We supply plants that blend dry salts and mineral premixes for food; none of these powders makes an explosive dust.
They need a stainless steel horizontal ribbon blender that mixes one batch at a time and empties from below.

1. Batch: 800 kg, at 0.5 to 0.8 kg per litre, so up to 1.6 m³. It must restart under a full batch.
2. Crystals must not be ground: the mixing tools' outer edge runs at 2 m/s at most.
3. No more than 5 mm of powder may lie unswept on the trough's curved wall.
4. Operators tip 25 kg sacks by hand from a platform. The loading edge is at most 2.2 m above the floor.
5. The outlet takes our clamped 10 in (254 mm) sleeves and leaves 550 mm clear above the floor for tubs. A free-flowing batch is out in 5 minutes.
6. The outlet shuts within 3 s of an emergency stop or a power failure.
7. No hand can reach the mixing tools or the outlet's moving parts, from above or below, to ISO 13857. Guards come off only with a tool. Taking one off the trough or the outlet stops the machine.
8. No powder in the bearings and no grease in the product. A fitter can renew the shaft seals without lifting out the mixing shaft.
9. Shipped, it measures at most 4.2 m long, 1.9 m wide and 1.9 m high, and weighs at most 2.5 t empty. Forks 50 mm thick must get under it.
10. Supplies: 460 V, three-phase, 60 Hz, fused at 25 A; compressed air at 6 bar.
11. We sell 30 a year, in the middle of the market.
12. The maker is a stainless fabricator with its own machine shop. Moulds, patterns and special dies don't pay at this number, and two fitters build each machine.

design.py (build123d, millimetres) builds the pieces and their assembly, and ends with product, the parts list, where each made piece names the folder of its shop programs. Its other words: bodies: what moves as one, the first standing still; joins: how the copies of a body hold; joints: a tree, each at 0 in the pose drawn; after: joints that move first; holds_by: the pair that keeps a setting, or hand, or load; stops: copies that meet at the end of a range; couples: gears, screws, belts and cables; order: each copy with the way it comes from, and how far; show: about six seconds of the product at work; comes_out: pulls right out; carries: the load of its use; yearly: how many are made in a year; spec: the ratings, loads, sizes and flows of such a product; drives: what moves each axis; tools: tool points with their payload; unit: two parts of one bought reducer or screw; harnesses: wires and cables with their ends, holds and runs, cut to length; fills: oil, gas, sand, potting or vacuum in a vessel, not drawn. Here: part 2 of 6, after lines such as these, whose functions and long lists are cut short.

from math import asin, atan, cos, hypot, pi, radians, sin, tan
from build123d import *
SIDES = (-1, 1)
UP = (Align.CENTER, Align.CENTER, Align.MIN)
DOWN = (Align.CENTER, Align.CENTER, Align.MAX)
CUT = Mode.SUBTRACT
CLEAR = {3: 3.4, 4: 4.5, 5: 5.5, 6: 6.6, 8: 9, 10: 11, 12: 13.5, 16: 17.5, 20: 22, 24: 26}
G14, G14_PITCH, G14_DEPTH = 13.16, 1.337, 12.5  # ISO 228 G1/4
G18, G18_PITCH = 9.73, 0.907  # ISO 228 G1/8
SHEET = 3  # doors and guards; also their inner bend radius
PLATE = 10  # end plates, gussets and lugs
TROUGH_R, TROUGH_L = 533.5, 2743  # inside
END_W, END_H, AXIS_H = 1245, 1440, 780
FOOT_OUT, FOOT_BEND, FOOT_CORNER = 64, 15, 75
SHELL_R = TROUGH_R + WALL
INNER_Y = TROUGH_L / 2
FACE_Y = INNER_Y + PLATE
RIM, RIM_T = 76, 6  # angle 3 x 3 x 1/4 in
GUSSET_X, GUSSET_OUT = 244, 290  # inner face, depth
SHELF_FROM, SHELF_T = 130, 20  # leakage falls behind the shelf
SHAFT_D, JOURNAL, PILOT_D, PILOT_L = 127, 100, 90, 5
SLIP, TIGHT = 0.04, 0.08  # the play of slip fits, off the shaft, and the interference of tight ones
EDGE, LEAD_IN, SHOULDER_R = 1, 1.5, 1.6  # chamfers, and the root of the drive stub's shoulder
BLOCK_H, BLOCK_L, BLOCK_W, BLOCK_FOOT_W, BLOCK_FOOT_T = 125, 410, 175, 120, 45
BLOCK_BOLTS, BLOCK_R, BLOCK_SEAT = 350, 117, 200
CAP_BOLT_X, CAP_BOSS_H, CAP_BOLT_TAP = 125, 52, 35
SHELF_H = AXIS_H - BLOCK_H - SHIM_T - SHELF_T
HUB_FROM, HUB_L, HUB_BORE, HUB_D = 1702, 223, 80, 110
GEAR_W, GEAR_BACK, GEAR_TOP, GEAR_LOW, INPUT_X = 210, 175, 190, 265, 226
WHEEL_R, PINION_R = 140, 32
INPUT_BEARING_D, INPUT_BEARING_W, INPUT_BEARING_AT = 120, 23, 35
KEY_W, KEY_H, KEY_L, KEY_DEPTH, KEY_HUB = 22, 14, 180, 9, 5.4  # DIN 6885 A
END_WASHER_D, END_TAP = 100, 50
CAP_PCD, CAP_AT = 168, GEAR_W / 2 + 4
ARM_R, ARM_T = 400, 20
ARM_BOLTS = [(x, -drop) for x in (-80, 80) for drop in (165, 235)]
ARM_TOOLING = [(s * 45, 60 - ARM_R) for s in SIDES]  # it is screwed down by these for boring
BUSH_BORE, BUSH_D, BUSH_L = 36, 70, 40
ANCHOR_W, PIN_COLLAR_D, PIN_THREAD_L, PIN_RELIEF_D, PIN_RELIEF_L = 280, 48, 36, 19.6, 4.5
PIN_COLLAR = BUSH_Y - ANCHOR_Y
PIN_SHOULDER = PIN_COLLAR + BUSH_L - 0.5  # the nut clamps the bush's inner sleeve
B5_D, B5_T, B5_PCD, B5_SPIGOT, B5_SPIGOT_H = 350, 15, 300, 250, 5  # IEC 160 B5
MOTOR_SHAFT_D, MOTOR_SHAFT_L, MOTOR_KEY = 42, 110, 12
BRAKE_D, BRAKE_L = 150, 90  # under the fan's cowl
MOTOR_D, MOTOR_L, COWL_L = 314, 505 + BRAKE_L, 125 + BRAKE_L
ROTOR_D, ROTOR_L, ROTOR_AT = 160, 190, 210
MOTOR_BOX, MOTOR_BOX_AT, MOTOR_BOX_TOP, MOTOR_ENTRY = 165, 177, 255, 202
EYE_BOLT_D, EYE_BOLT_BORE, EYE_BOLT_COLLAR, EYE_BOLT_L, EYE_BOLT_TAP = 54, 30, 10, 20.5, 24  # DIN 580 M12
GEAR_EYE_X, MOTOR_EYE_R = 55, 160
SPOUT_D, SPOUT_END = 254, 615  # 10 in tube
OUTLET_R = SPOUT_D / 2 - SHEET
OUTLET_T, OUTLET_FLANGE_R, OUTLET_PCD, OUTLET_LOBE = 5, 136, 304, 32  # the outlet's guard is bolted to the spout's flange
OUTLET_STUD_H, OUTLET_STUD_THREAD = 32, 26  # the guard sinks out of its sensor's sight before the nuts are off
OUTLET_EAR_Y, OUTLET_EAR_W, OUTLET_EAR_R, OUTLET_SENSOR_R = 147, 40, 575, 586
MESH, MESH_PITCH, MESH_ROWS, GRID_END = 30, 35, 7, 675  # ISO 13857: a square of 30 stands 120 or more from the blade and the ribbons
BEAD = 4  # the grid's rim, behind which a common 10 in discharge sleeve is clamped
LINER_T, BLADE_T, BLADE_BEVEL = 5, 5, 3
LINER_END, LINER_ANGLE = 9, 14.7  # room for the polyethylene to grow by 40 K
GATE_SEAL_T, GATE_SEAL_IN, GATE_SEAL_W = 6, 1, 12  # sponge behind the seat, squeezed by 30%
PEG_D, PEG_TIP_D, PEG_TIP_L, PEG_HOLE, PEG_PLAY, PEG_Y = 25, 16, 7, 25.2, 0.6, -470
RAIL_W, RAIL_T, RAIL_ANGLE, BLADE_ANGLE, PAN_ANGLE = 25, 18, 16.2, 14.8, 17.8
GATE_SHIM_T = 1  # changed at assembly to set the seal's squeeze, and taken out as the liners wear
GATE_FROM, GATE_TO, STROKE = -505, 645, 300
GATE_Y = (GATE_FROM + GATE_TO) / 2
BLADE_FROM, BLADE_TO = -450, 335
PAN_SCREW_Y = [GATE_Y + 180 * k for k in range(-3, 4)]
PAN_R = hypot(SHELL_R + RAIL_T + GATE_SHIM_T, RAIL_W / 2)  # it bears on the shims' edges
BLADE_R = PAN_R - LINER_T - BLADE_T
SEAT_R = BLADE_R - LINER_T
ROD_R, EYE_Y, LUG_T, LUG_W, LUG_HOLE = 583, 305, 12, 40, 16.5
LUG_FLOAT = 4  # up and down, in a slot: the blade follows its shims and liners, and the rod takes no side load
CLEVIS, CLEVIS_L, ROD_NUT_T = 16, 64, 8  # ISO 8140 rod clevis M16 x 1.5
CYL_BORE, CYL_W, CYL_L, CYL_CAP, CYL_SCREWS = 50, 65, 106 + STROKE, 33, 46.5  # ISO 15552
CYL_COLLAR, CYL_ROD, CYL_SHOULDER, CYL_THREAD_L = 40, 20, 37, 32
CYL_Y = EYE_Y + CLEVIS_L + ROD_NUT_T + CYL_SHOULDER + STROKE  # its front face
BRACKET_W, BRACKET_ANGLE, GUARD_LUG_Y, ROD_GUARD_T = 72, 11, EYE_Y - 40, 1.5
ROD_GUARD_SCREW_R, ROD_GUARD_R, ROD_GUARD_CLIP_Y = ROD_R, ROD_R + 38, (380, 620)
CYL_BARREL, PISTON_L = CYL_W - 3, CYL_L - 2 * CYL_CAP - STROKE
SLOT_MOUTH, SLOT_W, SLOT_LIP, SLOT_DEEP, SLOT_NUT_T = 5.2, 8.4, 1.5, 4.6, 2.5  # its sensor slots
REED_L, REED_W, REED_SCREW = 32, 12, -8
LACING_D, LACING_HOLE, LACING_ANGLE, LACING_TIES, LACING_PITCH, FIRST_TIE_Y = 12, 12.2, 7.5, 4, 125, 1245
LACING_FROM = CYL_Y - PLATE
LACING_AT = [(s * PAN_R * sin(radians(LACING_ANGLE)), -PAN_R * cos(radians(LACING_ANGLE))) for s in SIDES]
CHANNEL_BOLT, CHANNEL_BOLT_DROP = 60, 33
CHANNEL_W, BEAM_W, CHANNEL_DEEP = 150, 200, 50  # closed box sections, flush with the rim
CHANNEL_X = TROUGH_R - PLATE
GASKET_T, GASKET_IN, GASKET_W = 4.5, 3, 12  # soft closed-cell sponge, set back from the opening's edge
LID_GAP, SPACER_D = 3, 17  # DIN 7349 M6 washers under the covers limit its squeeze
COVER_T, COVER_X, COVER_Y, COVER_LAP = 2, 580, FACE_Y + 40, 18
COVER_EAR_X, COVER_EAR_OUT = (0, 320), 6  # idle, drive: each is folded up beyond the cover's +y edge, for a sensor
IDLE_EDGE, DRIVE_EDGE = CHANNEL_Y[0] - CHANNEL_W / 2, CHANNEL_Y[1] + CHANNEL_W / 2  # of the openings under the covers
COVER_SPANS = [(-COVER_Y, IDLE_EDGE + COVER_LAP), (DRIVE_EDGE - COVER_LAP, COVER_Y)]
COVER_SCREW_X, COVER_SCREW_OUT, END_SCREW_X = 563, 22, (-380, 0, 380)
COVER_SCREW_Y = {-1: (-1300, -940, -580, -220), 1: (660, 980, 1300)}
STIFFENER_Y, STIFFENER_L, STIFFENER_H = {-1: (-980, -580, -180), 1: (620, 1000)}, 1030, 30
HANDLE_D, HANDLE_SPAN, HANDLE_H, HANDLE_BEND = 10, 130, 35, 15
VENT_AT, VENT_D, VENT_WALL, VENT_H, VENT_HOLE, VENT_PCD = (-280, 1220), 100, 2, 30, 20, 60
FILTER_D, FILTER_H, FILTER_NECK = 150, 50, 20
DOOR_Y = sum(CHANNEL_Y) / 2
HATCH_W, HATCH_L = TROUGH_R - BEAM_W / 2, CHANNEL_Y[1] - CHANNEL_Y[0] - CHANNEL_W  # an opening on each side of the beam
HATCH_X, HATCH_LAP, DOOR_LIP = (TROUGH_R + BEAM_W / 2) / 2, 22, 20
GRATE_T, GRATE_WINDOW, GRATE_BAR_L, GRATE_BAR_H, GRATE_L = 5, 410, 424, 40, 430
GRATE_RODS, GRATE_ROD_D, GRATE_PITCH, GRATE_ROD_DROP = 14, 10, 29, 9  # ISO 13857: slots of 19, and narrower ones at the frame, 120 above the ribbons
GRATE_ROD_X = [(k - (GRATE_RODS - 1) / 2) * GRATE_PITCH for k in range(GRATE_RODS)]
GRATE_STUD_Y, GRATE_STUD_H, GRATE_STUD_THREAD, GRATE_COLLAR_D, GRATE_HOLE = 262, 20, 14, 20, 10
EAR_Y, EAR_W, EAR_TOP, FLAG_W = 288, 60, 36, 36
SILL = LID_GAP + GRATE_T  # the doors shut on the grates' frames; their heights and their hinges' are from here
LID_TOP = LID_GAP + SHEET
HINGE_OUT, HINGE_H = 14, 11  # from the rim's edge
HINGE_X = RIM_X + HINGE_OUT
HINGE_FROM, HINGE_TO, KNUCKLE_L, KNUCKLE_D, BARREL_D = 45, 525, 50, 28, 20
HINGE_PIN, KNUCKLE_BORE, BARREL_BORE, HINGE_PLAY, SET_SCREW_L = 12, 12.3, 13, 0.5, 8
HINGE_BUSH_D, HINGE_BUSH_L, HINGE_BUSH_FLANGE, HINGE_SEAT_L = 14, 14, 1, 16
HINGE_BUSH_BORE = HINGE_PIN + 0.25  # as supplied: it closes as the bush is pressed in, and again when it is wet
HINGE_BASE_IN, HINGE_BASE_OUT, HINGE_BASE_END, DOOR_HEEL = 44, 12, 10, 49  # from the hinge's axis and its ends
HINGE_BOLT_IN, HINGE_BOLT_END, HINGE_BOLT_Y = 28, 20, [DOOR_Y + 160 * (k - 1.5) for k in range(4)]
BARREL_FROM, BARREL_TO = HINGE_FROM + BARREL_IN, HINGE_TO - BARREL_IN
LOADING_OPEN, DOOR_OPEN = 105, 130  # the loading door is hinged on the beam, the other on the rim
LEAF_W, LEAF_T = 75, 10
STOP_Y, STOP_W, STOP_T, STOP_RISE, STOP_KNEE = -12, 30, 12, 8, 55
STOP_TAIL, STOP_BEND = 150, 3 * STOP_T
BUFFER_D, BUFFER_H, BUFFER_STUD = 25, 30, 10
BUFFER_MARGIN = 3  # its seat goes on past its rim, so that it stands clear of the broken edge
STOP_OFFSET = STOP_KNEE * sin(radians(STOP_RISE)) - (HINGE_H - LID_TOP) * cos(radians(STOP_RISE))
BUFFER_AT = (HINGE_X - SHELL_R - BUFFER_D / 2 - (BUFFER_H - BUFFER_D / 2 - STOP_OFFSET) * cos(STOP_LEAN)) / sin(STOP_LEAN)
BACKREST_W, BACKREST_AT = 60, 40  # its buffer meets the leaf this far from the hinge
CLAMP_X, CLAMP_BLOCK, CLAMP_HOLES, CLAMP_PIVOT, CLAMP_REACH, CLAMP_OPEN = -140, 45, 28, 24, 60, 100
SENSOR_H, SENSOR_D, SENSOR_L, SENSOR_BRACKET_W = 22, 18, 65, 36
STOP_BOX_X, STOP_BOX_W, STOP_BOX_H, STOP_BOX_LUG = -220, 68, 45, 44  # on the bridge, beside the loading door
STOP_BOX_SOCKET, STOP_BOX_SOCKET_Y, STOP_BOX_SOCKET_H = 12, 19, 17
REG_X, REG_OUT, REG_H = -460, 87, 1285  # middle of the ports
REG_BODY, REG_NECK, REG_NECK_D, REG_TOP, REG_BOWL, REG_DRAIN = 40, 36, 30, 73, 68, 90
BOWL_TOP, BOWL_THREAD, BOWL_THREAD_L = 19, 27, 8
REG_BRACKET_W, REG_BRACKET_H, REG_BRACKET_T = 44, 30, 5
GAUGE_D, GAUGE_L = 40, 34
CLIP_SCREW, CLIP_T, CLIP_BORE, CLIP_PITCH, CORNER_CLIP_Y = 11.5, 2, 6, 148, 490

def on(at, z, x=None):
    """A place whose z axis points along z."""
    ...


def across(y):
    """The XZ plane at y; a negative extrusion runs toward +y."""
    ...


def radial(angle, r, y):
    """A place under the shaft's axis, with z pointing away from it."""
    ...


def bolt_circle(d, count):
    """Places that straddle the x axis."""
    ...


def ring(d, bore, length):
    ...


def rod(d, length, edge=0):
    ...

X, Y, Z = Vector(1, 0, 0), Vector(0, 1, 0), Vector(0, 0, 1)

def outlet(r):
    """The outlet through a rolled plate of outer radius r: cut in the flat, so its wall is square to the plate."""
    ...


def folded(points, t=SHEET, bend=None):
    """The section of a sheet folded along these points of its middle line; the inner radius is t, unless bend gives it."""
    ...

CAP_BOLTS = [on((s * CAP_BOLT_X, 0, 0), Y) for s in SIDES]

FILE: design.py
def plummer_block(side):
    with BuildPart() as p:
        Cylinder(BLOCK_R, 108)
        Cylinder(94, BLOCK_W)
        fillet(p.edges().filter_by(GeomType.CIRCLE).group_by(SortBy.RADIUS)[-1], 8)
        Box(2 * CAP_BOLT_X + 38, 2 * CAP_BOSS_H, 70)  # bosses of the cap bolts
        with Locations((0, -BLOCK_H)):
            Box(BLOCK_L, BLOCK_FOOT_T, BLOCK_FOOT_W, align=(Align.CENTER, Align.MIN, Align.CENTER))
            Box(188, 75, 105, align=(Align.CENTER, Align.MIN, Align.CENTER))
        with Locations(*CAP_BOLTS):
            Cylinder(CLEAR[20] / 2, CAP_BOSS_H, align=UP, mode=CUT)
            Cylinder(20 / 2, CAP_BOLT_TAP, align=DOWN, mode=CUT)
        with Locations(Rot(0, 0, 45) * on((0, 90, 72), Y)):  # grease nipple
            Cylinder(4, 20, align=UP)
        Cylinder(BLOCK_SEAT / 2, 54, mode=CUT)
        Cylinder(JOURNAL / 2 + 4.05, BLOCK_W, mode=CUT)
        with BuildSketch(across(-BLOCK_H)):
            with GridLocations(BLOCK_BOLTS, 1, 2, 1):
                SlotOverall(32, CLEAR[24])
        extrude(amount=-BLOCK_FOOT_T, mode=CUT)
        split(bisect_by=Plane((0, 0, 0), z_dir=side * Y))
    return p.part


def make_bearing_base():
    return plummer_block(-1)


def make_bearing_cap():
    return plummer_block(1)


def bearing_insert(width):
    with BuildPart() as p:
        Cylinder(BLOCK_SEAT / 2 - 0.05, width)
        Cylinder(JOURNAL / 2 + 4, BLOCK_W - 7)  # adapter sleeve, nut and seal rings
        Hole((JOURNAL - SLIP - TIGHT) / 2)
    return p.part


def make_locating_bearing():
    return bearing_insert(53.8)


def make_floating_bearing():  # it slides as the shaft grows
    return bearing_insert(48)


# ---- Drive: the output's axis is z, +y is up, the motor lies toward +x

GEARBOX_EYE, MOTOR_EYE = on((GEAR_EYE_X, GEAR_TOP, 0), Y, X), on((0, -MOTOR_EYE_R, -ROTOR_AT), -Y, Z)


def make_gearbox_housing():
    with BuildPart() as p:
        with BuildSketch() as s:
            Polygon((-GEAR_BACK, -GEAR_LOW), (GEAR_BACK, -GEAR_LOW), (GEAR_BACK, GEAR_TOP), (-GEAR_BACK, GEAR_TOP), align=None)
            fillet(s.vertices().group_by(Axis.Y)[-1], 90)
            fillet(s.vertices().group_by(Axis.Y)[0], 20)
        extrude(amount=GEAR_W / 2, both=True)
        fillet(p.edges().group_by(Axis.Z)[-1] + p.edges().group_by(Axis.Z)[0], 8)
        with Locations(on((INPUT_X, 0, 0), X, Y)):  # IEC 160 B5 input
            Cylinder(B5_D / 2, 18, align=DOWN)
            Cylinder(95, INPUT_X - GEAR_BACK + 20, align=DOWN)
            Cylinder(B5_SPIGOT / 2, B5_SPIGOT_H + 0.5, align=DOWN, mode=CUT)
            with Locations(*bolt_circle(B5_PCD, 4)):
                Cylinder(16 / 2, 18, align=DOWN, mode=CUT)
            Cylinder(PINION_R + 0.05, INPUT_X, align=DOWN, mode=CUT)
            with Locations((0, 0, -INPUT_BEARING_AT)):
                Cylinder(INPUT_BEARING_D / 2 + 0.05, INPUT_BEARING_W + 0.2, mode=CUT)
        Cylinder(100, 2 * CAP_AT)  # bearing bosses
        with BuildSketch(across(GEAR_TOP), Plane((-110, -60, GEAR_W / 2)), Plane((-110, 35 - GEAR_LOW, GEAR_W / 2))):  # breather, level and drain plugs
            RegularPolygon(14, 6)
        extrude(amount=10, both=True)
        with BuildSketch(back := Plane((-GEAR_BACK, -70, 0), Z, -X)):  # inspection cover and its screws
            RectangleRounded(170, 290, 18)
        extrude(amount=6)
        with BuildSketch(back):
            with GridLocations(140, 130, 2, 3):
                RegularPolygon(8, 6, major_radius=False)
        extrude(amount=12)
        with Locations(GEARBOX_EYE):
            Cylinder(12 / 2, EYE_BOLT_TAP, align=DOWN, mode=CUT)
        Cylinder(WHEEL_R + 15, GEAR_W - 30, mode=CUT)  # oil bath
        Hole(HUB_D / 2 + 0.05)
        with Locations(*[(x, y, -GEAR_W / 2) for x, y in ARM_BOLTS]):
            Cylinder(16 / 2, 32, align=UP, mode=CUT)
        with Locations(*[Pos(0, 0, CAP_AT) * at for at in bolt_circle(CAP_PCD, 4)]):
            Cylinder(6 / 2, 12, align=DOWN, mode=CUT)
    return p.part


def make_gearbox_output():
    with BuildPart() as p:
        Cylinder(HUB_D / 2, HUB_L)
        Cylinder(HUB_D / 2 + 10, GEAR_W - 30.2)  # shoulders at the bearings
        with Locations((0, 0, PINION_R + 1)):
            Cylinder(WHEEL_R, 50, align=UP)
        Hole(HUB_BORE / 2)
        chamfer(p.edges().filter_by(GeomType.CIRCLE).group_by(SortBy.RADIUS)[0], 2)
        Box(HUB_BORE / 2 + KEY_HUB, KEY_W, HUB_L, align=(Align.MIN, Align.CENTER, Align.CENTER), mode=CUT)
    return p.part


def make_gearbox_input():
    """Origin on the motor's flange face; z points into the gearbox."""
    with BuildPart() as p:
        with Locations((0, 0, B5_SPIGOT_H + 1)):
            Cylinder(PINION_R, MOTOR_SHAFT_L + 20, align=UP)
        with Locations((0, 0, INPUT_BEARING_AT)):
            Cylinder(INPUT_BEARING_D / 2, INPUT_BEARING_W)
        Cylinder(MOTOR_SHAFT_D / 2, MOTOR_SHAFT_L + 3, align=UP, mode=CUT)
        Box(MOTOR_KEY, MOTOR_SHAFT_D / 2 + 3.3, MOTOR_SHAFT_L + 3, align=(Align.CENTER, Align.MIN, Align.MIN), mode=CUT)
    return p.part


def make_gearbox_cap():
    """It covers the turning end of the hollow shaft."""
    with BuildPart() as p:
        Cylinder(70, 40, align=UP)
        fillet(p.edges().group_by(Axis.Z)[-1], 8)
        Cylinder(95, 3, align=UP)
        Cylinder(66, 36, align=UP, mode=CUT)
        with Locations(*bolt_circle(CAP_PCD, 4)):
            Hole(CLEAR[6] / 2)
    return p.part


def fan_cowl():
    with BuildPart() as p:
        with Locations((0, 0, -MOTOR_L)):
            Cylinder(MOTOR_D / 2, COWL_L, align=UP)
        fillet(p.edges().group_by(Axis.Z)[0], 16)
        with Locations((0, 0, 3 - MOTOR_L)):
            Cylinder(147, COWL_L, align=UP, mode=CUT)
        with BuildSketch(Plane.XY.offset(-MOTOR_L)):  # air grille
            for r in range(115, 30, -16):
                Circle(r + 4)
                Circle(r - 4, mode=CUT)
            with PolarLocations(0, 3):
                Rectangle(MOTOR_D, 12, mode=CUT)
        extrude(amount=3, mode=CUT)
    return p.part


def make_motor_housing():
    """Origin on the flange's face; the shaft points to +z, the terminal box to +y."""
    front, back = -75, COWL_L - MOTOR_L
    with BuildPart() as p:
        with BuildSketch(Plane.XY.offset(front)):
            Circle(138)
            with PolarLocations(141, 36):
                Rectangle(31, 5.5)
        extrude(amount=back - front)
        with Locations((0, 0, front)):
            Cylinder(150, 38, align=DOWN)  # front shield
            Cylinder(126, -front, align=UP)
        with Locations((0, 0, back)):  # brake
            Cylinder(BRAKE_D / 2, BRAKE_L, align=DOWN)
        Cylinder(B5_D / 2, B5_T, align=DOWN)
        Cylinder(B5_SPIGOT / 2, B5_SPIGOT_H, align=UP)
        with Locations(*bolt_circle(B5_PCD, 4)):
            Cylinder(18.5 / 2, B5_T, align=DOWN, mode=CUT)
        with Locations(on((0, MOTOR_BOX_TOP, -MOTOR_BOX_AT), Y, X)):  # terminal box and its lid
            Box(MOTOR_BOX, MOTOR_BOX, 130, align=DOWN)
            Box(MOTOR_BOX + 4, MOTOR_BOX + 4, 8, align=DOWN)
            with Locations((0, 0, -8)):
                Box(MOTOR_BOX - 20, MOTOR_BOX - 20, 80, align=DOWN, mode=CUT)
            with Locations((-60, 0, -40)):  # terminal board
                Box(25, 90, 48, align=DOWN)
        with Locations(on((MOTOR_BOX / 2, MOTOR_ENTRY, -MOTOR_BOX_AT), X)):
            Cylinder(25 / 2, 10, align=DOWN, mode=CUT)
        with Locations(MOTOR_EYE):
            Box(36, 36, 28, align=DOWN)
            Cylinder(12 / 2, EYE_BOLT_TAP, align=DOWN, mode=CUT)
        Hole(MOTOR_SHAFT_D / 2 + 0.1)
        with Locations((0, 0, -ROTOR_AT)):
            Cylinder(ROTOR_D / 2 + 0.5, ROTOR_L + 0.2, mode=CUT)
        add(fan_cowl())
    return p.part


def make_motor_shaft():
    with BuildPart() as p:
        with Locations((0, 0, MOTOR_SHAFT_L)):
            Cylinder(MOTOR_SHAFT_D / 2, MOTOR_SHAFT_L + MOTOR_L - 30, align=DOWN)
        chamfer(p.edges().group_by(Axis.Z)[-1], 2)
        with Locations((0, 0, -ROTOR_AT)):
            Cylinder(ROTOR_D / 2, ROTOR_L)
        with Locations((0, 0, 7)):  # key
            Box(MOTOR_KEY, MOTOR_SHAFT_D / 2 + 3, 100, align=(Align.CENTER, Align.MIN, Align.MIN))
        with Locations((0, 0, (COWL_L - BRAKE_L) / 2 - MOTOR_L)):  # fan
            Cylinder(32, 50)
            with PolarLocations(69, 7):
                Box(88, 3, 50)
    return p.part


def make_eye_bolt():
    with BuildPart() as p:
        with Locations(on((0, 0, EYE_BOLT_D / 2 + 1), Y, Z)):
            Torus((EYE_BOLT_D + EYE_BOLT_BORE) / 4, (EYE_BOLT_D - EYE_BOLT_BORE) / 4)
        Cone(EYE_BOLT_BORE / 2, EYE_BOLT_BORE / 2 - 2, EYE_BOLT_COLLAR, align=UP)
        Cylinder(12 / 2, EYE_BOLT_L, align=DOWN)
    return p.part


def make_drive_key():
    with BuildPart() as p:
        with BuildSketch():
            SlotOverall(KEY_L, KEY_W)
        extrude(amount=KEY_H)
    return p.part


def make_end_washer():
    return ring(END_WASHER_D, CLEAR[20], PLATE)


def make_torque_arm():
    with BuildPart() as p:
        with BuildSketch() as s:
            Polygon((-110, -135), (-110, -GEAR_LOW), (-50, -ARM_R - 60), (50, -ARM_R - 60), (110, -GEAR_LOW), (110, -135), align=None)
            fillet(s.vertices(), 25)
            with Locations(*ARM_BOLTS):
                Circle(CLEAR[16] / 2, mode=CUT)
            with Locations((0, -ARM_R)):
                Circle(BUSH_D / 2, mode=CUT)
            with Locations(*ARM_TOOLING):
                Circle(CLEAR[6] / 2, mode=CUT)
        extrude(amount=ARM_T)
    return p.part


def make_torque_anchor():
    top = SHELF_H - AXIS_H
    with BuildPart() as p:
        with BuildSketch() as s:
            Polygon((-ANCHOR_W / 2, top), (-40, -ARM_R - 45), (40, -ARM_R - 45), (ANCHOR_W / 2, top), align=None)
            fillet(s.vertices().group_by(Axis.Y)[0], 25)
            with Locations((0, -ARM_R)):
                Circle(BUSH_BORE / 2 + 0.25, mode=CUT)
        extrude(amount=-SHELF_T)
    return p.part


def make_torque_pin():
    with BuildPart() as p:
        Cylinder(BUSH_BORE / 2, SHELF_T + 8, align=DOWN)
        Cylinder(PIN_COLLAR_D / 2, PIN_COLLAR, align=UP)
        Cylinder((BUSH_BORE - SLIP) / 2, PIN_SHOULDER, align=UP)
        chamfer(p.edges().group_by(Axis.Z)[-1] + p.edges().group_by(Axis.Z)[0], LEAD_IN)
        with Locations((0, 0, PIN_SHOULDER)):
            Cylinder(24 / 2, PIN_THREAD_L, align=UP)
            add(ring(BUSH_BORE, PIN_RELIEF_D, PIN_RELIEF_L), mode=CUT)
        chamfer(p.edges().group_by(Axis.Z)[-1], (24 - PIN_RELIEF_D) / 2)
    return p.part


# ---- Slide gate: origins on the shaft's axis

def sector(r, t, angle, start, end):
    """A plate curved about the shaft's axis, from y = start to y = end."""
    reach = 2 * r
    with BuildPart() as p:
        with BuildSketch(across(end)):
            Circle(r + t)
            Circle(r, mode=CUT)
            Polygon((0, 0), (-reach * tan(radians(angle)), -reach), (reach * tan(radians(angle)), -reach), align=None, mode=Mode.INTERSECT)
        extrude(amount=end - start)
    return p.part


def lug_slot():
    with BuildPart() as p:
        with BuildSketch():
            with Locations((0, EYE_Y + STROKE / 2)):
                RectangleRounded(LUG_T + 9, STROKE + LUG_W + 14, 4)
        extrude(amount=-ROD_R)
    return p.part


PAN_SCREW_PLACES = [radial(s * RAIL_ANGLE, PAN_R + SHEET, y) for s in SIDES for y in PAN_SCREW_Y]


def rail(t, hole):
    """Origin on the face toward the trough."""
    with BuildPart() as p:
        Box(RAIL_W, GATE_TO - GATE_FROM, t, align=UP)
        with Locations(*[(0, y - GATE_Y) for y in PAN_SCREW_Y]):
            Hole(hole / 2)
    return p.part


def make_gate_rail():
    """Welded along its outer side only, clear of the liners."""
    return rail(RAIL_T, 8)


def make_gate_shim():
    return rail(GATE_SHIM_T, CLEAR[8])


def make_gate_end_bar():
    return sector(SHELL_R, RAIL_T, PAN_ANGLE, 0, PLATE)


def make_liner_peg():
    """It stands in the pan and holds both liners against the blade's drag; the seat's end lies on its shoulder."""
    with BuildPart() as p:
        Cylinder(PEG_D / 2, PAN_R + SHEET - BLADE_R, align=UP)
        Cylinder(PEG_TIP_D / 2, PEG_TIP_L, align=DOWN)
        chamfer(p.edges().group_by(Axis.Z)[0], EDGE)
    return p.part


def liner(r, peg):
    with BuildPart() as p:
        add(sector(r, LINER_T, LINER_ANGLE, GATE_FROM + 1, GATE_TO - LINER_END))
        add(outlet(r + LINER_T), mode=CUT)
        with Locations((0, PEG_Y)):
            Cylinder((peg + PEG_PLAY) / 2, ROD_R, align=DOWN, mode=CUT)
    return p.part


def make_gate_seat():
    return liner(SEAT_R, PEG_TIP_D)


def make_gate_track():
    with BuildPart() as p:
        add(liner(PAN_R - LINER_T, PEG_D))
        add(lug_slot(), mode=CUT)
    return p.part


def make_gate_seal():
    """At its free thickness. It presses seat, blade and track together, round the outlet and round the blade's parked port."""
    inner, outer = OUTLET_R + GATE_SEAL_IN, OUTLET_R + GATE_SEAL_IN + GATE_SEAL_W
    with BuildPart() as outline:
        with BuildSketch() as s:
            with Locations((0, -STROKE / 2)):
                SlotCenterToCenter(STROKE, 2 * outer, rotation=90)
                SlotCenterToCenter(STROKE, 2 * inner, rotation=90, mode=CUT)
            Circle(outer)
            fillet(s.faces()[0].inner_wires()[0].vertices().group_by(Axis.Y)[-1], 5)
            Circle(inner, mode=CUT)
        extrude(amount=-ROD_R)
        Cylinder(SEAT_R, TROUGH_L, rotation=(90, 0, 0), mode=Mode.INTERSECT)
    with BuildPart() as p:
        thicken(outline.faces().sort_by(Axis.Z)[0], -GATE_SEAL_T)
    return p.part


def make_gate_blade():
    """It opens by a port, so it never leaves the liners round the outlet, and powder finds no slot. Its ends are bevelled to run under the seat."""
    with BuildPart() as p:
        add(sector(BLADE_R, BLADE_T, BLADE_ANGLE, BLADE_FROM, BLADE_TO))
        chamfer(p.edges().filter_by(GeomType.CIRCLE).group_by(SortBy.RADIUS)[0], BLADE_BEVEL)
        with Locations((0, -STROKE)):
            add(outlet(BLADE_R + BLADE_T), mode=CUT)
    return p.part


def make_blade_lug():
    """The clevis's pin floats up and down in its slot, and the lug sideways in the fork."""
    with BuildPart() as p:
        with BuildSketch(Plane.YZ):
            with Locations((EYE_Y, -ROD_R - LUG_FLOAT)):
                Rectangle(LUG_W, ROD_R + LUG_FLOAT - BLADE_R - BLADE_T, align=(Align.CENTER, Align.MIN))
                Circle(LUG_W / 2)
            with Locations((EYE_Y, -ROD_R)):
                SlotCenterToCenter(2 * LUG_FLOAT, LUG_HOLE, rotation=90, mode=CUT)
        extrude(amount=LUG_T / 2, both=True)
    return p.part


def make_gate_pan():
    with BuildPart() as p:
        add(sector(PAN_R, SHEET, PAN_ANGLE, GATE_FROM - PLATE, GATE_TO + PLATE))
        add(outlet(PAN_R + SHEET), mode=CUT)
        add(lug_slot(), mode=CUT)
        with Locations((0, PEG_Y)):
            Cylinder(PEG_HOLE / 2, ROD_R, align=DOWN, mode=CUT)
        with Locations(*PAN_SCREW_PLACES):
            Cylinder(CLEAR[8] / 2, 4 * SHEET, mode=CUT)
    return p.part


def make_spout():
    """Rolled from sheet, so the saddle's edge is square to the wall."""
    with BuildPart() as bore:
        Cylinder(OUTLET_R, SPOUT_END, align=DOWN)
        Cylinder(PAN_R + SHEET, 2 * SPOUT_D, rotation=(90, 0, 0), mode=CUT)  # saddle
    with BuildPart() as p:
        thicken(bore.faces().filter_by(lambda face: face.is_circular_convex)[0], SHEET)
    return p.part


OUTLET_HOLES = bolt_circle(OUTLET_PCD, 4)
OUTLET_TUBE_AT, OUTLET_GRID_AT = LID_GAP + OUTLET_T, GRID_END - SPOUT_END - OUTLET_T  # below the spout's mouth


def lobed_flange(bore):
    with BuildSketch() as s:
        Circle(OUTLET_FLANGE_R)
        with Locations(*[at * Pos(-OUTLET_LOBE / 2, 0, 0) for at in OUTLET_HOLES]):
            SlotCenterToCenter(OUTLET_LOBE, OUTLET_LOBE)
        Circle(bore / 2, mode=CUT)
    return s.sketch


def make_spout_flange():
    """Origin in the spout's mouth, with z pointing out of it; so too for the studs, gasket and flange of the outlet's guard."""
    with BuildPart() as p:
        with BuildSketch():
            add(lobed_flange(SPOUT_D + 0.2))
        extrude(amount=-OUTLET_T)
    return p.part


def collared_stud(length):
    """M8; its collar limits a gasket's squeeze."""
    with BuildPart() as p:
        Cylinder(8 / 2, length, align=UP)
        chamfer(p.edges().group_by(Axis.Z)[-1], LEAD_IN)
        Cylinder(GRATE_COLLAR_D / 2, LID_GAP, align=UP)
    return p.part


def make_outlet_stud():
    return collared_stud(OUTLET_STUD_H)


def make_outlet_gasket():
    """At its free thickness."""
    with BuildPart() as p:
        with BuildSketch(Plane.XY.offset(LID_GAP)):
            Circle(OUTLET_R + GASKET_W)
            Circle(OUTLET_R, mode=CUT)
        extrude(amount=-GASKET_T)
    return p.part


def make_outlet_flange():
    """Its ear is folded up past the spout's flange, to the sensor."""
    y, z = OUTLET_EAR_Y - OUTLET_T / 2, LID_GAP + OUTLET_T / 2
    with BuildPart() as p:
        with BuildSketch(Plane.YZ):
            add(folded([(SPOUT_D / 2, z), (y, z), (y, OUTLET_EAR_R - SPOUT_END)], OUTLET_T))
        extrude(amount=OUTLET_EAR_W / 2, both=True)
        fillet(p.edges().filter_by(Axis.Y).group_by(Axis.Z)[0], 5)
        with BuildSketch(Plane.XY.offset(LID_GAP)):
            add(lobed_flange(2 * OUTLET_R))
            with Locations(*OUTLET_HOLES):
                Circle(CLEAR[8] / 2, mode=CUT)
        extrude(amount=OUTLET_T)
    return p.part


def make_outlet_tube():
    return ring(SPOUT_D, 2 * OUTLET_R, OUTLET_GRID_AT - OUTLET_TUBE_AT)


def make_outlet_grid():
    with BuildPart() as p:
        Cylinder(SPOUT_D / 2 + BEAD, OUTLET_T, align=UP)
        with BuildSketch():
            with GridLocations(MESH_PITCH, MESH_PITCH, MESH_ROWS, MESH_ROWS):
                RectangleRounded(MESH, MESH, 3)
            Circle(OUTLET_R, mode=Mode.INTERSECT)
        extrude(amount=OUTLET_T, mode=CUT)
    return p.part


def make_lacing_rod():
    """The gate's air tube and cable are tied to one each."""
    return rod(LACING_D, FACE_Y - LACING_FROM)


def make_cable_rod():
    """It spans the drive end's gussets and carries the cables and air tubes there."""
    return rod(LACING_D, 2 * (GUSSET_X + PLATE))


def saddle(r, w, low):
    """A plate that stands on a shell of radius r."""
    with BuildPart() as p:
        with BuildSketch(Plane.XZ) as s:
            Rectangle(w, low, align=(Align.CENTER, Align.MAX))
            fillet(s.vertices().group_by(Axis.Y)[0], 5)
            Circle(r, mode=CUT)
        extrude(amount=-PLATE)
    return p.part


def saddle_plate(r):
    """Tapped in its edges for the rod guard."""
    with BuildPart() as p:
        add(saddle(r, BRACKET_W, ROD_GUARD_R - 3))
        with Locations(*[on((s * BRACKET_W / 2, PLATE / 2, -ROD_GUARD_SCREW_R), s * X) for s in SIDES]):
            Cylinder(5 / 2, 11, align=DOWN, mode=CUT)
    return p.part


def make_guard_lug():
    return saddle_plate(PAN_R + SHEET)


def make_sensor_lug():
    with BuildPart() as p:
        add(saddle(PAN_R + SHEET, SENSOR_BRACKET_W, OUTLET_SENSOR_R + SENSOR_BRACKET_W / 2))
        with Locations(on((0, 0, -OUTLET_SENSOR_R), Y)):  # M18 x 1
            Cylinder(SENSOR_D / 2, PLATE, align=UP, mode=CUT)
    return p.part


def make_cylinder_bracket():
    """Its wings take the fillet welds, clear of the cylinder and its screws."""
    with BuildPart() as p:
        add(saddle_plate(SHELL_R))
        add(sector(SHELL_R, PAN_R - SHELL_R, BRACKET_ANGLE, 0, PLATE))
        with BuildSketch(Plane.XZ):  # ISO 15552 front face, bore 50
            with Locations((0, -ROD_R)):
                Circle(CYL_COLLAR / 2 + 0.25)
                Rectangle(CYL_ROD + 2, CYL_W, align=(Align.CENTER, Align.MAX))  # the rod comes up through this slot
                with GridLocations(CYL_SCREWS, CYL_SCREWS, 2, 2):
                    Circle(CLEAR[8] / 2)
            with Locations(*LACING_AT):  # seats of the lacing rods
                Circle(LACING_HOLE / 2)
        extrude(amount=-PLATE, mode=CUT)
    return p.part


ROD_GUARD_SCREW_Y = (GUARD_LUG_Y + PLATE / 2, CYL_Y - PLATE / 2)


def make_rod_guard():
    """Its sides reach up to the pan and, beyond the pan's end, to the trough."""
    x, low = (BRACKET_W + ROD_GUARD_T) / 2, ROD_GUARD_T / 2 - ROD_GUARD_R
    with BuildPart() as p:
        for top, start, end in ((-PAN_R - SHEET, GUARD_LUG_Y - 4, CYL_Y + 4), (-SHELL_R - 3, GATE_TO + PLATE + 4, CYL_Y - PLATE - 4)):
            with BuildSketch(across(end)):
                add(folded([(-x, top), (-x, low), (x, low), (x, top)], ROD_GUARD_T))
            extrude(amount=end - start)
        with Locations(*[on((0, y, -ROD_GUARD_SCREW_R), X) for y in ROD_GUARD_SCREW_Y]):
            Cylinder(CLEAR[5] / 2, 2 * BRACKET_W, mode=CUT)
    return p.part


CYL_PORTS = (-CYL_CAP / 2, CYL_CAP / 2 - CYL_L)
CYL_HOLES = [(sx * CYL_SCREWS / 2, sy * CYL_SCREWS / 2) for sx in SIDES for sy in SIDES]


def make_cylinder_body():
    """Origin on the front face; the rod points to +z, the ports to +y."""
    with BuildPart() as p:
        with BuildSketch(Plane.XY, Plane.XY.offset(CYL_CAP - CYL_L)):
            RectangleRounded(CYL_W, CYL_W, 6.5)
        extrude(amount=-CYL_CAP)
        with BuildSketch(Plane.XY.offset(-CYL_CAP)):
            RectangleRounded(CYL_BARREL, CYL_BARREL, 8)
            with PolarLocations(CYL_BARREL / 2, 4):  # sensor slots
                Rectangle(2 * SLOT_DEEP, SLOT_MOUTH, mode=CUT)
            with PolarLocations((CYL_BARREL - SLOT_DEEP - SLOT_LIP) / 2, 4):
                Rectangle(SLOT_DEEP - SLOT_LIP, SLOT_W, mode=CUT)
            Circle(CYL_BORE / 2, mode=CUT)
        extrude(amount=2 * CYL_CAP - CYL_L)
        Cylinder(CYL_COLLAR / 2, 27, align=UP)
        with Locations((0, 0, -CYL_L)):
            Cylinder(CYL_COLLAR / 2, 4, align=DOWN)
        Cylinder(CYL_ROD / 2 + 0.1, 2 * CYL_CAP, mode=CUT)
        with Locations(*[(x, y, z) for x, y in CYL_HOLES for z in (0, -CYL_L)]):
            Cylinder(8 / 2, 2 * 16, mode=CUT)
        with Locations(*[on((0, CYL_W / 2, z), Y) for z in CYL_PORTS]):
            Cylinder(G14 / 2, 10, align=DOWN, mode=CUT)
            Cylinder(3, 18, align=DOWN, mode=CUT)
        with Locations((0, CYL_W / 2 - 15, -CYL_L / 2)):  # air ways from the ports into the bore
            Cylinder(2.5, CYL_L - CYL_CAP, mode=CUT)
    return p.part


def make_cylinder_rod():
    """Drawn in, in the body's frame."""
    with BuildPart() as p:
        with Locations((0, 0, CYL_CAP - CYL_L)):
            Cylinder(CYL_BORE / 2 - 0.1, PISTON_L, align=UP)
            Cylinder(CYL_ROD / 2, CYL_L - CYL_CAP + CYL_SHOULDER, align=UP)
        with Locations(*[(s * 17, 0, CYL_SHOULDER) for s in SIDES]):  # spanner flats
            Box(17, CYL_ROD, 7, align=DOWN, mode=CUT)
        with Locations((0, 0, CYL_SHOULDER)):
            Cylinder(CLEVIS / 2, CYL_THREAD_L, align=UP)
        chamfer(p.edges().group_by(Axis.Z)[-1], 1)
    return p.part


def make_gate_switch():
    """It lies on the cylinder's barrel, along x, with a rib in the sensor slot."""
    with BuildPart() as p:
        Box(REED_L, REED_W, REED_W, align=UP)
        chamfer(p.edges().group_by(Axis.Z)[-1], EDGE)
        Box(REED_L, SLOT_MOUTH - 0.2, SLOT_LIP - 0.5, align=DOWN)
        with Locations((REED_SCREW, 0)):
            Hole(CLEAR[3] / 2)
    return p.part


def make_switch_nut():
    """It drops through the slot's mouth and turns under the lips."""
    with BuildPart() as p:
        with BuildSketch():
            SlotOverall(SLOT_W - 0.2, SLOT_MOUTH - 0.2, rotation=90)
            Circle(3 / 2, mode=CUT)
        extrude(amount=-SLOT_NUT_T)
    return p.part


def make_clevis():
    """Origin on the pin, which lies along y; the thread is toward -z."""
    with BuildPart() as p:
        with Locations((0, 0, 19)):
            Box(2 * CLEVIS, 2 * CLEVIS, 19 + 40, align=DOWN)
            chamfer(p.edges().filter_by(Axis.Y).group_by(Axis.Z)[-1], 6)
            Cylinder(13, 19 + CLEVIS_L, align=DOWN)
            Box(2 * CLEVIS, CLEVIS, 19 + 2 * CLEVIS, align=DOWN, mode=CUT)
        with Locations((0, 0, -2 * CLEVIS)):
            Cylinder(CLEVIS / 2, CLEVIS_L, align=DOWN, mode=CUT)
        Cylinder(CLEVIS / 2, 2 * CLEVIS, rotation=(90, 0, 0), mode=CUT)
    return p.part


def make_clevis_pin():
    with BuildPart() as p:
        Cylinder(CLEVIS / 2 - 0.02, 2 * CLEVIS + 2, align=DOWN)
        Cylinder(10, 3, align=UP)
    return p.part


# ---- Top: origins on the rim's top

def box_section(w, length):
    """It lies along x."""
    with BuildPart() as p:
        with BuildSketch(Plane.YZ):
            with Locations((0, -CHANNEL_DEEP / 2)):
                RectangleRounded(w, CHANNEL_DEEP, 2 * SHEET)
                RectangleRounded(w - 2 * SHEET, CHANNEL_DEEP - 2 * SHEET, SHEET, mode=CUT)
        extrude(amount=length / 2, both=True)
    return p.part


def make_cross_channel():
    return box_section(CHANNEL_W, 2 * CHANNEL_X)


def make_centre_beam():  # its seams fill the channels' round edges, and are dressed flush for the gaskets
    return box_section(BEAM_W, HATCH_L)


def make_channel_end():
    with BuildPart() as p:
        Box(PLATE, CHANNEL_W, CHANNEL_DEEP + 6, align=DOWN)
        with Locations(*[on((0, s * CHANNEL_BOLT, -CHANNEL_BOLT_DROP), X) for s in SIDES]):
            Cylinder(8 / 2, PLATE, mode=CUT)
    return p.part


def make_grate_stud():
    return collared_stud(GRATE_STUD_H)


def make_sensor_bracket():  # the sensor's face lies flush in it, where a grate or a cover cannot strike it
    with BuildPart() as p:
        with BuildSketch(Plane.XZ) as s:
            Rectangle(SENSOR_BRACKET_W, SENSOR_H + SENSOR_BRACKET_W / 2, align=(Align.CENTER, Align.MIN))
            fillet(s.vertices().group_by(Axis.Y)[-1], 10)
            with Locations((0, SENSOR_H)):  # M18 x 1
                Circle(SENSOR_D / 2, mode=CUT)
        extrude(amount=-PLATE)
    return p.part


def make_clamp_block():
    with BuildPart() as p:
        with BuildSketch():
            RectangleRounded(CLAMP_BLOCK, CLAMP_BLOCK, 4)
            with GridLocations(CLAMP_HOLES, CLAMP_HOLES, 2, 2):
                Circle(5 / 2, mode=CUT)
        extrude(amount=-SILL)
    return p.part


def lid(e):
    """The idle (0) or the drive (1) end's flat sheet on its gasket, with an ear for its sensor."""
    start, end = COVER_SPANS[e]
    y, z = end + COVER_EAR_OUT - COVER_T / 2, LID_GAP + COVER_T / 2
    with BuildPart() as p:
        with Locations((-COVER_X, start, LID_GAP)):
            Box(2 * COVER_X, end - start, COVER_T, align=Align.MIN)
        fillet(p.edges().filter_by(Axis.Z), 5)
        with BuildSketch(Plane.YZ.offset(COVER_EAR_X[e])):
            add(folded([(end, z), (y, z), (y, EAR_TOP)], COVER_T))
        extrude(amount=EAR_W / 2, both=True)
        fillet(p.edges().filter_by(Axis.Y).group_by(Axis.Z)[-1], 5)
    return p.part


def cover_screws(end):
    return [(s * COVER_SCREW_X, y) for s in SIDES for y in COVER_SCREW_Y[end]] + [(x, end * (FACE_Y + COVER_SCREW_OUT)) for x in END_SCREW_X]


def make_idle_cover():
    with BuildPart() as p:
        add(lid(0))
        with Locations(*cover_screws(-1)):
            Hole(CLEAR[6] / 2)
    return p.part


def make_drive_cover():
    with BuildPart() as p:
        add(lid(1))
        with Locations(*cover_screws(1)):
            Hole(CLEAR[6] / 2)
        with Locations(VENT_AT, *[Pos(*VENT_AT) * at for at in bolt_circle(VENT_PCD, 6)]):
            Hole(VENT_HOLE / 2)
    return p.part


def make_vent_stub():  # the purge air leaves the trough here, and air comes in as the batch runs out
    return ring(VENT_D, VENT_D - 2 * VENT_WALL, VENT_H)

def make_vent_filter():  # origin on the stub's end
    with BuildPart() as p:
        with BuildSketch():  # pleats
            Circle(FILTER_D / 2 - 3)
            with PolarLocations(FILTER_D / 2, 36):
                Rectangle(24, 4, mode=CUT)
        extrude(amount=FILTER_H)
        with Locations((0, 0, 0), (0, 0, FILTER_H - 5)):  # end caps
            Cylinder(FILTER_D / 2, 5, align=UP)
        Cylinder(VENT_D / 2 + 5, FILTER_NECK, align=DOWN)
        with Locations(on((-VENT_D / 2 - 8, 0, -FILTER_NECK / 2), Y)):  # the hose clip's screw
            Cylinder(5, 28)
        Cylinder(VENT_D / 2, FILTER_NECK, align=DOWN, mode=CUT)
        Cylinder(VENT_D / 2 - VENT_WALL, FILTER_H - 5, align=UP, mode=CUT)
    return p.part


def make_door():
    """Origin on the sill, in the middle of the opening; its free edge is folded up."""
    x, z = SHEET / 2 - HATCH_W / 2 - HATCH_LAP, LID_GAP + SHEET / 2
    with BuildPart() as p:
        with BuildSketch(Plane.XZ):
            add(folded([(x, LID_GAP + DOOR_LIP), (x, z), (HINGE_X - HATCH_X - DOOR_HEEL, z)]))
        extrude(amount=HATCH_L / 2 + HATCH_LAP, both=True)
        fillet(p.edges().filter_by(Axis.X).group_by(Axis.Z)[-1] + p.edges().filter_by(Axis.Z).group_by(Axis.X)[-1], 5)
    return p.part


def make_hinge_leaf():
    """Origin on the hinge's axis; it ties the door to the barrel."""
    start, end = STOP_Y + STOP_W / 2, DOOR_Y + HATCH_L / 2
    with BuildPart() as p:
        with BuildSketch():
            with Locations((-BARREL_D / 2 - LEAF_W, start)):
                Rectangle(LEAF_W, end - start, align=Align.MIN)
            with Locations((-KNUCKLE_D / 2 - 2, start)):  # it clears the knuckle
                Rectangle(KNUCKLE_D, BARREL_FROM + 1 - start, align=Align.MIN, mode=CUT)
        extrude(amount=LEAF_T / 2, both=True)
    return p.part


def gasket(w, start, end):  # round an opening from y = start to end, at its free thickness
    with BuildPart() as p:
        with BuildSketch(Plane.XY.offset(LID_GAP - GASKET_T)):
            for margin, mode in ((GASKET_IN + GASKET_W, Mode.ADD), (GASKET_IN, CUT)):
                with Locations((0, (start + end) / 2)):
                    RectangleRounded(w + 2 * margin, end - start + 2 * margin, margin, mode=mode)
        extrude(amount=GASKET_T)
    return p.part


def make_idle_gasket():
    return gasket(2 * TROUGH_R, -INNER_Y, IDLE_EDGE)


def make_drive_gasket():
    return gasket(2 * TROUGH_R, DRIVE_EDGE, INNER_Y)


def make_door_gasket():  # one under each door, and one under each grate's frame
    return gasket(HATCH_W, -HATCH_L / 2, HATCH_L / 2)


def make_cover_stiffener():
    with BuildPart() as p:
        Box(STIFFENER_L, RIM_T, STIFFENER_H, align=DOWN)
    return p.part


def make_handle():
    y = HANDLE_SPAN / 2
    with BuildPart() as p:
        with BuildLine():
            FilletPolyline((0, -y, 0), (0, -y, HANDLE_H), (0, y, HANDLE_H), (0, y, 0), radius=HANDLE_BEND)
        with BuildSketch(Plane((0, -y, 0))):
            Circle(HANDLE_D / 2)
        sweep()
    return p.part


def make_hinge_knuckle():
    with BuildPart() as p:
        add(rod(KNUCKLE_D, KNUCKLE_L, EDGE))
        Hole(KNUCKLE_BORE / 2)
        with Locations((0, HINGE_H)):  # a flat seats it on its base
            Box(KNUCKLE_D, KNUCKLE_D, KNUCKLE_L, align=(Align.CENTER, Align.MIN, Align.MIN), mode=CUT)
        with Locations(on((0, 0, KNUCKLE_L / 2), X)):  # set screw
            Cylinder(6 / 2, KNUCKLE_D, align=UP, mode=CUT)
    return p.part


def make_hinge_barrel():
    length = BARREL_TO - BARREL_FROM
    with BuildPart() as p:
        add(ring(BARREL_D, BARREL_BORE, length))
        with Locations((0, 0, 0), (0, 0, length)):  # H7 seats of the bushes
            Cylinder(HINGE_BUSH_D / 2, 2 * HINGE_SEAT_L, mode=CUT)
        chamfer(p.edges().group_by(Axis.Z)[0] + p.edges().group_by(Axis.Z)[-1], EDGE / 2)
    return p.part


def make_hinge_bush():
    with BuildPart() as p:
        Cylinder((HINGE_BUSH_D + TIGHT) / 2, HINGE_BUSH_L, align=DOWN)
        Cylinder(BARREL_D / 2, HINGE_BUSH_FLANGE, align=UP)
        Hole(HINGE_BUSH_BORE / 2)
    return p.part


def make_hinge_pin():  # of cold-drawn bar, for its strength
    return rod(HINGE_PIN, HINGE_TO - HINGE_FROM, 1)


BUFFER_SEAT = Rot(0, -STOP_RISE, 0) * Pos(BUFFER_AT, 0, STOP_OFFSET)  # from the hinge's axis
STOP_KNEE_AT = Vector(-STOP_KNEE - STOP_T / 2 * tan(radians(STOP_RISE / 2)), 0, LID_TOP - HINGE_H + STOP_T / 2)
STOP_TIP = (BUFFER_SEAT * Pos(BUFFER_D / 2 + BUFFER_MARGIN, 0, STOP_T / 2)).position
BACKREST_DOME = (Rot(0, LOADING_OPEN, 0) * Pos(-BACKREST_AT, (HINGE_FROM + HINGE_TO) / 2, (LEAF_T + BUFFER_D) / 2)).position
BACKREST_SEAT = on(BACKREST_DOME + (BUFFER_H - BUFFER_D / 2) * X, X)


def hinge_plate():
    """Origin on the hinge's axis; the knuckles stand on it."""
    with BuildPart() as p:
        with BuildSketch(Plane.XY.offset(-HINGE_H)):
            with Locations((-HINGE_BASE_IN, HINGE_FROM - HINGE_BASE_END)):
                RectangleRounded(HINGE_BASE_IN + HINGE_BASE_OUT, HINGE_TO - HINGE_FROM + 2 * HINGE_BASE_END, 5, align=Align.MIN)
        extrude(amount=-SILL)
    return p.part


def make_hinge_base():
    """Screwed to the rim from below; beside the stop arm it ends at the rim's edge."""
    with BuildPart() as p:
        add(hinge_plate())
        with BuildSketch(Plane.XY.offset(-HINGE_H)):
            with Locations((-HINGE_BASE_IN, HINGE_BOLT_Y[0] - HINGE_BOLT_END)):
                RectangleRounded(HINGE_BASE_IN - HINGE_OUT, HATCH_L, 5, align=Align.MIN)
        extrude(amount=-SILL)
        with Locations(*[(-HINGE_BOLT_IN, y) for y in HINGE_BOLT_Y]):
            Hole(8 / 2)
    return p.part


def make_backrest():  # the loading door's hinge plate, with a tongue folded up for its buffer
    seat, low = BACKREST_SEAT.position, -HINGE_H - SILL / 2
    with BuildPart() as p:
        add(hinge_plate())
        with BuildSketch(across(seat.Y)):
            add(folded([(0, low), (seat.X + SILL / 2, low), (seat.X + SILL / 2, seat.Z + BUFFER_D / 2 + BUFFER_MARGIN)], SILL, FOOT_BEND))
        extrude(amount=BACKREST_W / 2, both=True)
        with Locations(BACKREST_SEAT):
            Cylinder(8 / 2, SILL, align=UP, mode=CUT)
    return p.part


def make_stop_arm():
    """Origin on the hinge's axis; its buffer meets the trough's side when the door is open."""
    with BuildPart() as p:
        with BuildSketch(Plane.XZ):
            with BuildLine():
                FilletPolyline((-STOP_TAIL, STOP_KNEE_AT.Z), *[(v.X, v.Z) for v in (STOP_KNEE_AT, STOP_TIP)], radius=STOP_BEND)
            trace(line_width=STOP_T)
        extrude(amount=STOP_W / 2, both=True)
        with Locations(BUFFER_SEAT):
            Cylinder(8 / 2, 3 * STOP_T, mode=CUT)
    return p.part


def make_door_buffer():
    with BuildPart() as p:
        Cylinder(BUFFER_D / 2, BUFFER_H, align=DOWN)
        fillet(p.edges().group_by(Axis.Z)[0], BUFFER_D / 2 - 0.1)
        Cylinder(8 / 2, BUFFER_STUD, align=UP)
    return p.part


def make_clamp_base():
    with BuildPart() as p:
        Box(40, 40, 2, align=UP)
        with GridLocations(CLAMP_HOLES, CLAMP_HOLES, 2, 2):
            Hole(CLEAR[5] / 2)
        with GridLocations(13, 1, 2, 1):  # cheeks
            Box(2.5, 24, CLAMP_PIVOT + 8, align=UP)
        with Locations(on((0, 0, CLAMP_PIVOT), X)):
            Cylinder(2.5, 18)
    return p.part


def make_clamp_arm():  # arm, adjustable spindle and handle, shut
    with BuildPart() as p:
        with BuildSketch(Plane.YZ):
            with Locations((CLAMP_REACH / 2 + 2, CLAMP_PIVOT)):
                SlotCenterToCenter(CLAMP_REACH + 4, 12)
            with Locations((22, CLAMP_PIVOT + 10)):
                SlotCenterToCenter(28, 9, rotation=45)
            with Locations((75, CLAMP_PIVOT + 20)):
                SlotCenterToCenter(86, 10)
            with Locations((0, CLAMP_PIVOT)):
                Circle(2.55, mode=CUT)
        extrude(amount=5, both=True)
        with Locations((0, CLAMP_REACH, LID_TOP)):
            Cylinder(8, 7, align=UP)
            Cylinder(3, 28, align=UP)
    return p.part


def make_grate_frame():
    """Origin in the middle of the opening. It fits either way round: it is lifted by both ears, and the sensor sees the flag on one"""
    y, z = EAR_Y - GRATE_T / 2, LID_GAP + GRATE_T / 2
    with BuildPart() as p:
        with BuildSketch(Plane.YZ):
            add(folded([(-y, EAR_TOP), (-y, z), (y, z), (y, EAR_TOP)], GRATE_T))
        extrude(amount=EAR_W / 2, both=True)
        fillet(p.edges().filter_by(Axis.Y).group_by(Axis.Z)[-1], 5)
        with BuildSketch(Plane.XY.offset(LID_GAP)):
            RectangleRounded(HATCH_W + 2 * HATCH_LAP, HATCH_L + 2 * HATCH_LAP, 10)
        extrude(amount=GRATE_T)
        with BuildSketch(Plane.XY.offset(LID_GAP)):
            RectangleRounded(GRATE_WINDOW, GRATE_WINDOW, 5)
            with GridLocations(1, 2 * GRATE_STUD_Y, 1, 2):
                Circle(GRATE_HOLE / 2)
        extrude(amount=GRATE_T, mode=CUT)
    return p.part


def make_grate_flag():  # welded to an ear's side; origin as the frame's
    with BuildPart() as p:
        with BuildSketch(Plane.YZ.offset(EAR_W / 2)):
            with Locations((EAR_Y - FLAG_W, LID_GAP)):
                RectangleRounded(FLAG_W, EAR_TOP - LID_GAP, 5, align=Align.MIN)
        extrude(amount=GRATE_T)
    return p.part


def make_grate_bar():
    with BuildPart() as p:
        with BuildSketch(Plane.XZ) as s:
            with Locations((0, LID_GAP)):
                Rectangle(GRATE_BAR_L, GRATE_BAR_H, align=(Align.CENTER, Align.MAX))
            chamfer(s.vertices().group_by(Axis.Y)[0], GRATE_BAR_H / 2)  # they lead it into the opening
            with Locations(*[(x, -GRATE_ROD_DROP) for x in GRATE_ROD_X]):
                Circle(GRATE_ROD_D / 2 + 0.1, mode=CUT)
        extrude(amount=GRATE_T / 2, both=True)
    return p.part


def make_grate_rod():
    return rod(GRATE_ROD_D, GRATE_L)


def safety_sensor():  # its face is z = 0
    with BuildPart() as p:
        Cylinder(SENSOR_D / 2, SENSOR_L - 12, align=UP)
        Cylinder(6, SENSOR_L, align=UP)
    return p.part


STOP_BOX_SOCKETS = [on((STOP_BOX_W / 2 + STOP_BOX_SOCKET, s * STOP_BOX_SOCKET_Y, STOP_BOX_SOCKET_H), X) for s in SIDES]


def make_stop_box():  # it holds the emergency stop at the loading door
    with BuildPart() as p:
        with BuildSketch():
            RectangleRounded(STOP_BOX_W, STOP_BOX_W, 6)
        extrude(amount=STOP_BOX_H)
        with BuildSketch():
            SlotCenterToCenter(2 * STOP_BOX_LUG, 16)
            with GridLocations(2 * STOP_BOX_LUG, 1, 2, 1):
                Circle(7 / 2, mode=CUT)
        extrude(amount=CLIP_T)
        with Locations(*STOP_BOX_SOCKETS):
            Cylinder(12 / 2, STOP_BOX_SOCKET, align=DOWN)
        with Locations((0, 0, STOP_BOX_H)):
            Cylinder(22 / 2, 16, align=DOWN, mode=CUT)
    return p.part


# ---- Air equipment. Regulator: origin between the ports, which lie on x; the gauge faces +y

def make_regulator_bracket():
    y, z = REG_BRACKET_T / 2 - REG_OUT, REG_NECK + REG_BRACKET_T / 2
    with BuildPart() as p:
        with BuildSketch(Plane.YZ):
            add(folded([(y, z - REG_BRACKET_H), (y, z), (REG_BRACKET_W / 2, z)], REG_BRACKET_T))
        extrude(amount=REG_BRACKET_W / 2, both=True)
        fillet(p.edges().filter_by(Axis.Z).group_by(Axis.Y)[-1], 10)
        Hole(REG_NECK_D / 2 + 0.25)
    return p.part


def make_regulator():
    with BuildPart() as p:
        Box(REG_BODY, REG_BODY, 2 * BOWL_TOP)
        chamfer(p.edges().filter_by(Axis.Z), 5)
        Cylinder(19, REG_NECK, align=UP)  # bonnet
        Cylinder(REG_NECK_D / 2, REG_NECK + 10, align=UP)
        with BuildSketch(Plane.XY.offset(REG_NECK + 10)):  # fluted knob
            Circle(14)
            with PolarLocations(15, 12):
                Circle(2, mode=CUT)
        extrude(amount=REG_TOP - REG_NECK - 10)
        with Locations(*[on(s * REG_BODY / 2 * X, s * X) for s in SIDES]):
            Cylinder(G14 / 2, G14_DEPTH, align=DOWN, mode=CUT)
            Cylinder(3, REG_BODY / 2, align=DOWN, mode=CUT)
        with Locations(on(REG_BODY / 2 * Y, Y)):
            Cylinder(G18 / 2, 9, align=DOWN, mode=CUT)
            Cylinder(1, REG_BODY / 2, align=DOWN, mode=CUT)
        with Locations((0, 0, -BOWL_TOP)):
            Cylinder(BOWL_THREAD / 2, BOWL_THREAD_L + 1, align=UP, mode=CUT)
            Cylinder(3, BOWL_TOP, align=UP, mode=CUT)
    return p.part


def make_filter_bowl():
    with BuildPart() as p:
        with Locations((0, 0, -BOWL_TOP)):
            Cylinder(15, REG_BOWL - BOWL_TOP, align=DOWN)
            fillet(p.edges().group_by(Axis.Z)[0], 9)
            Cylinder(5, REG_DRAIN - BOWL_TOP, align=DOWN)  # drain cock
            Cylinder(BOWL_THREAD / 2, BOWL_THREAD_L, align=UP)
        Cylinder(11, REG_BOWL - 8, align=DOWN, mode=CUT)
    return p.part


def make_gauge():
    with BuildPart() as p:
        with Locations((0, 0, GAUGE_L)):
            Cylinder(GAUGE_D / 2, GAUGE_L - 8, align=DOWN)
            fillet(p.edges().filter_by(GeomType.CIRCLE), 1)
            Cylinder(GAUGE_D / 2 - 2, 2, align=DOWN, mode=CUT)
        Box(14, 14, 8, align=UP)
        Cylinder(G18 / 2, 8, align=DOWN)
    return p.part


def make_gauge_dial():
    with BuildPart() as p:
        with BuildSketch(Plane.XY.offset(GAUGE_L - 2)):
            Circle(GAUGE_D / 2 - 2.1)
            with PolarLocations(14.5, 9, -45, 270, endpoint=True):
                Rectangle(3, 0.6, mode=CUT)
        extrude(amount=0.5)
    return p.part


def make_gauge_pointer():
    with BuildPart() as p:
        with BuildSketch(Plane.XY.offset(GAUGE_L - 1.5)):
            Circle(2)
            Polygon((-1, -5), (1, -5), (0.2, 14), (-0.2, 14), align=None, rotation=135)
        extrude(amount=0.5)
    return p.part
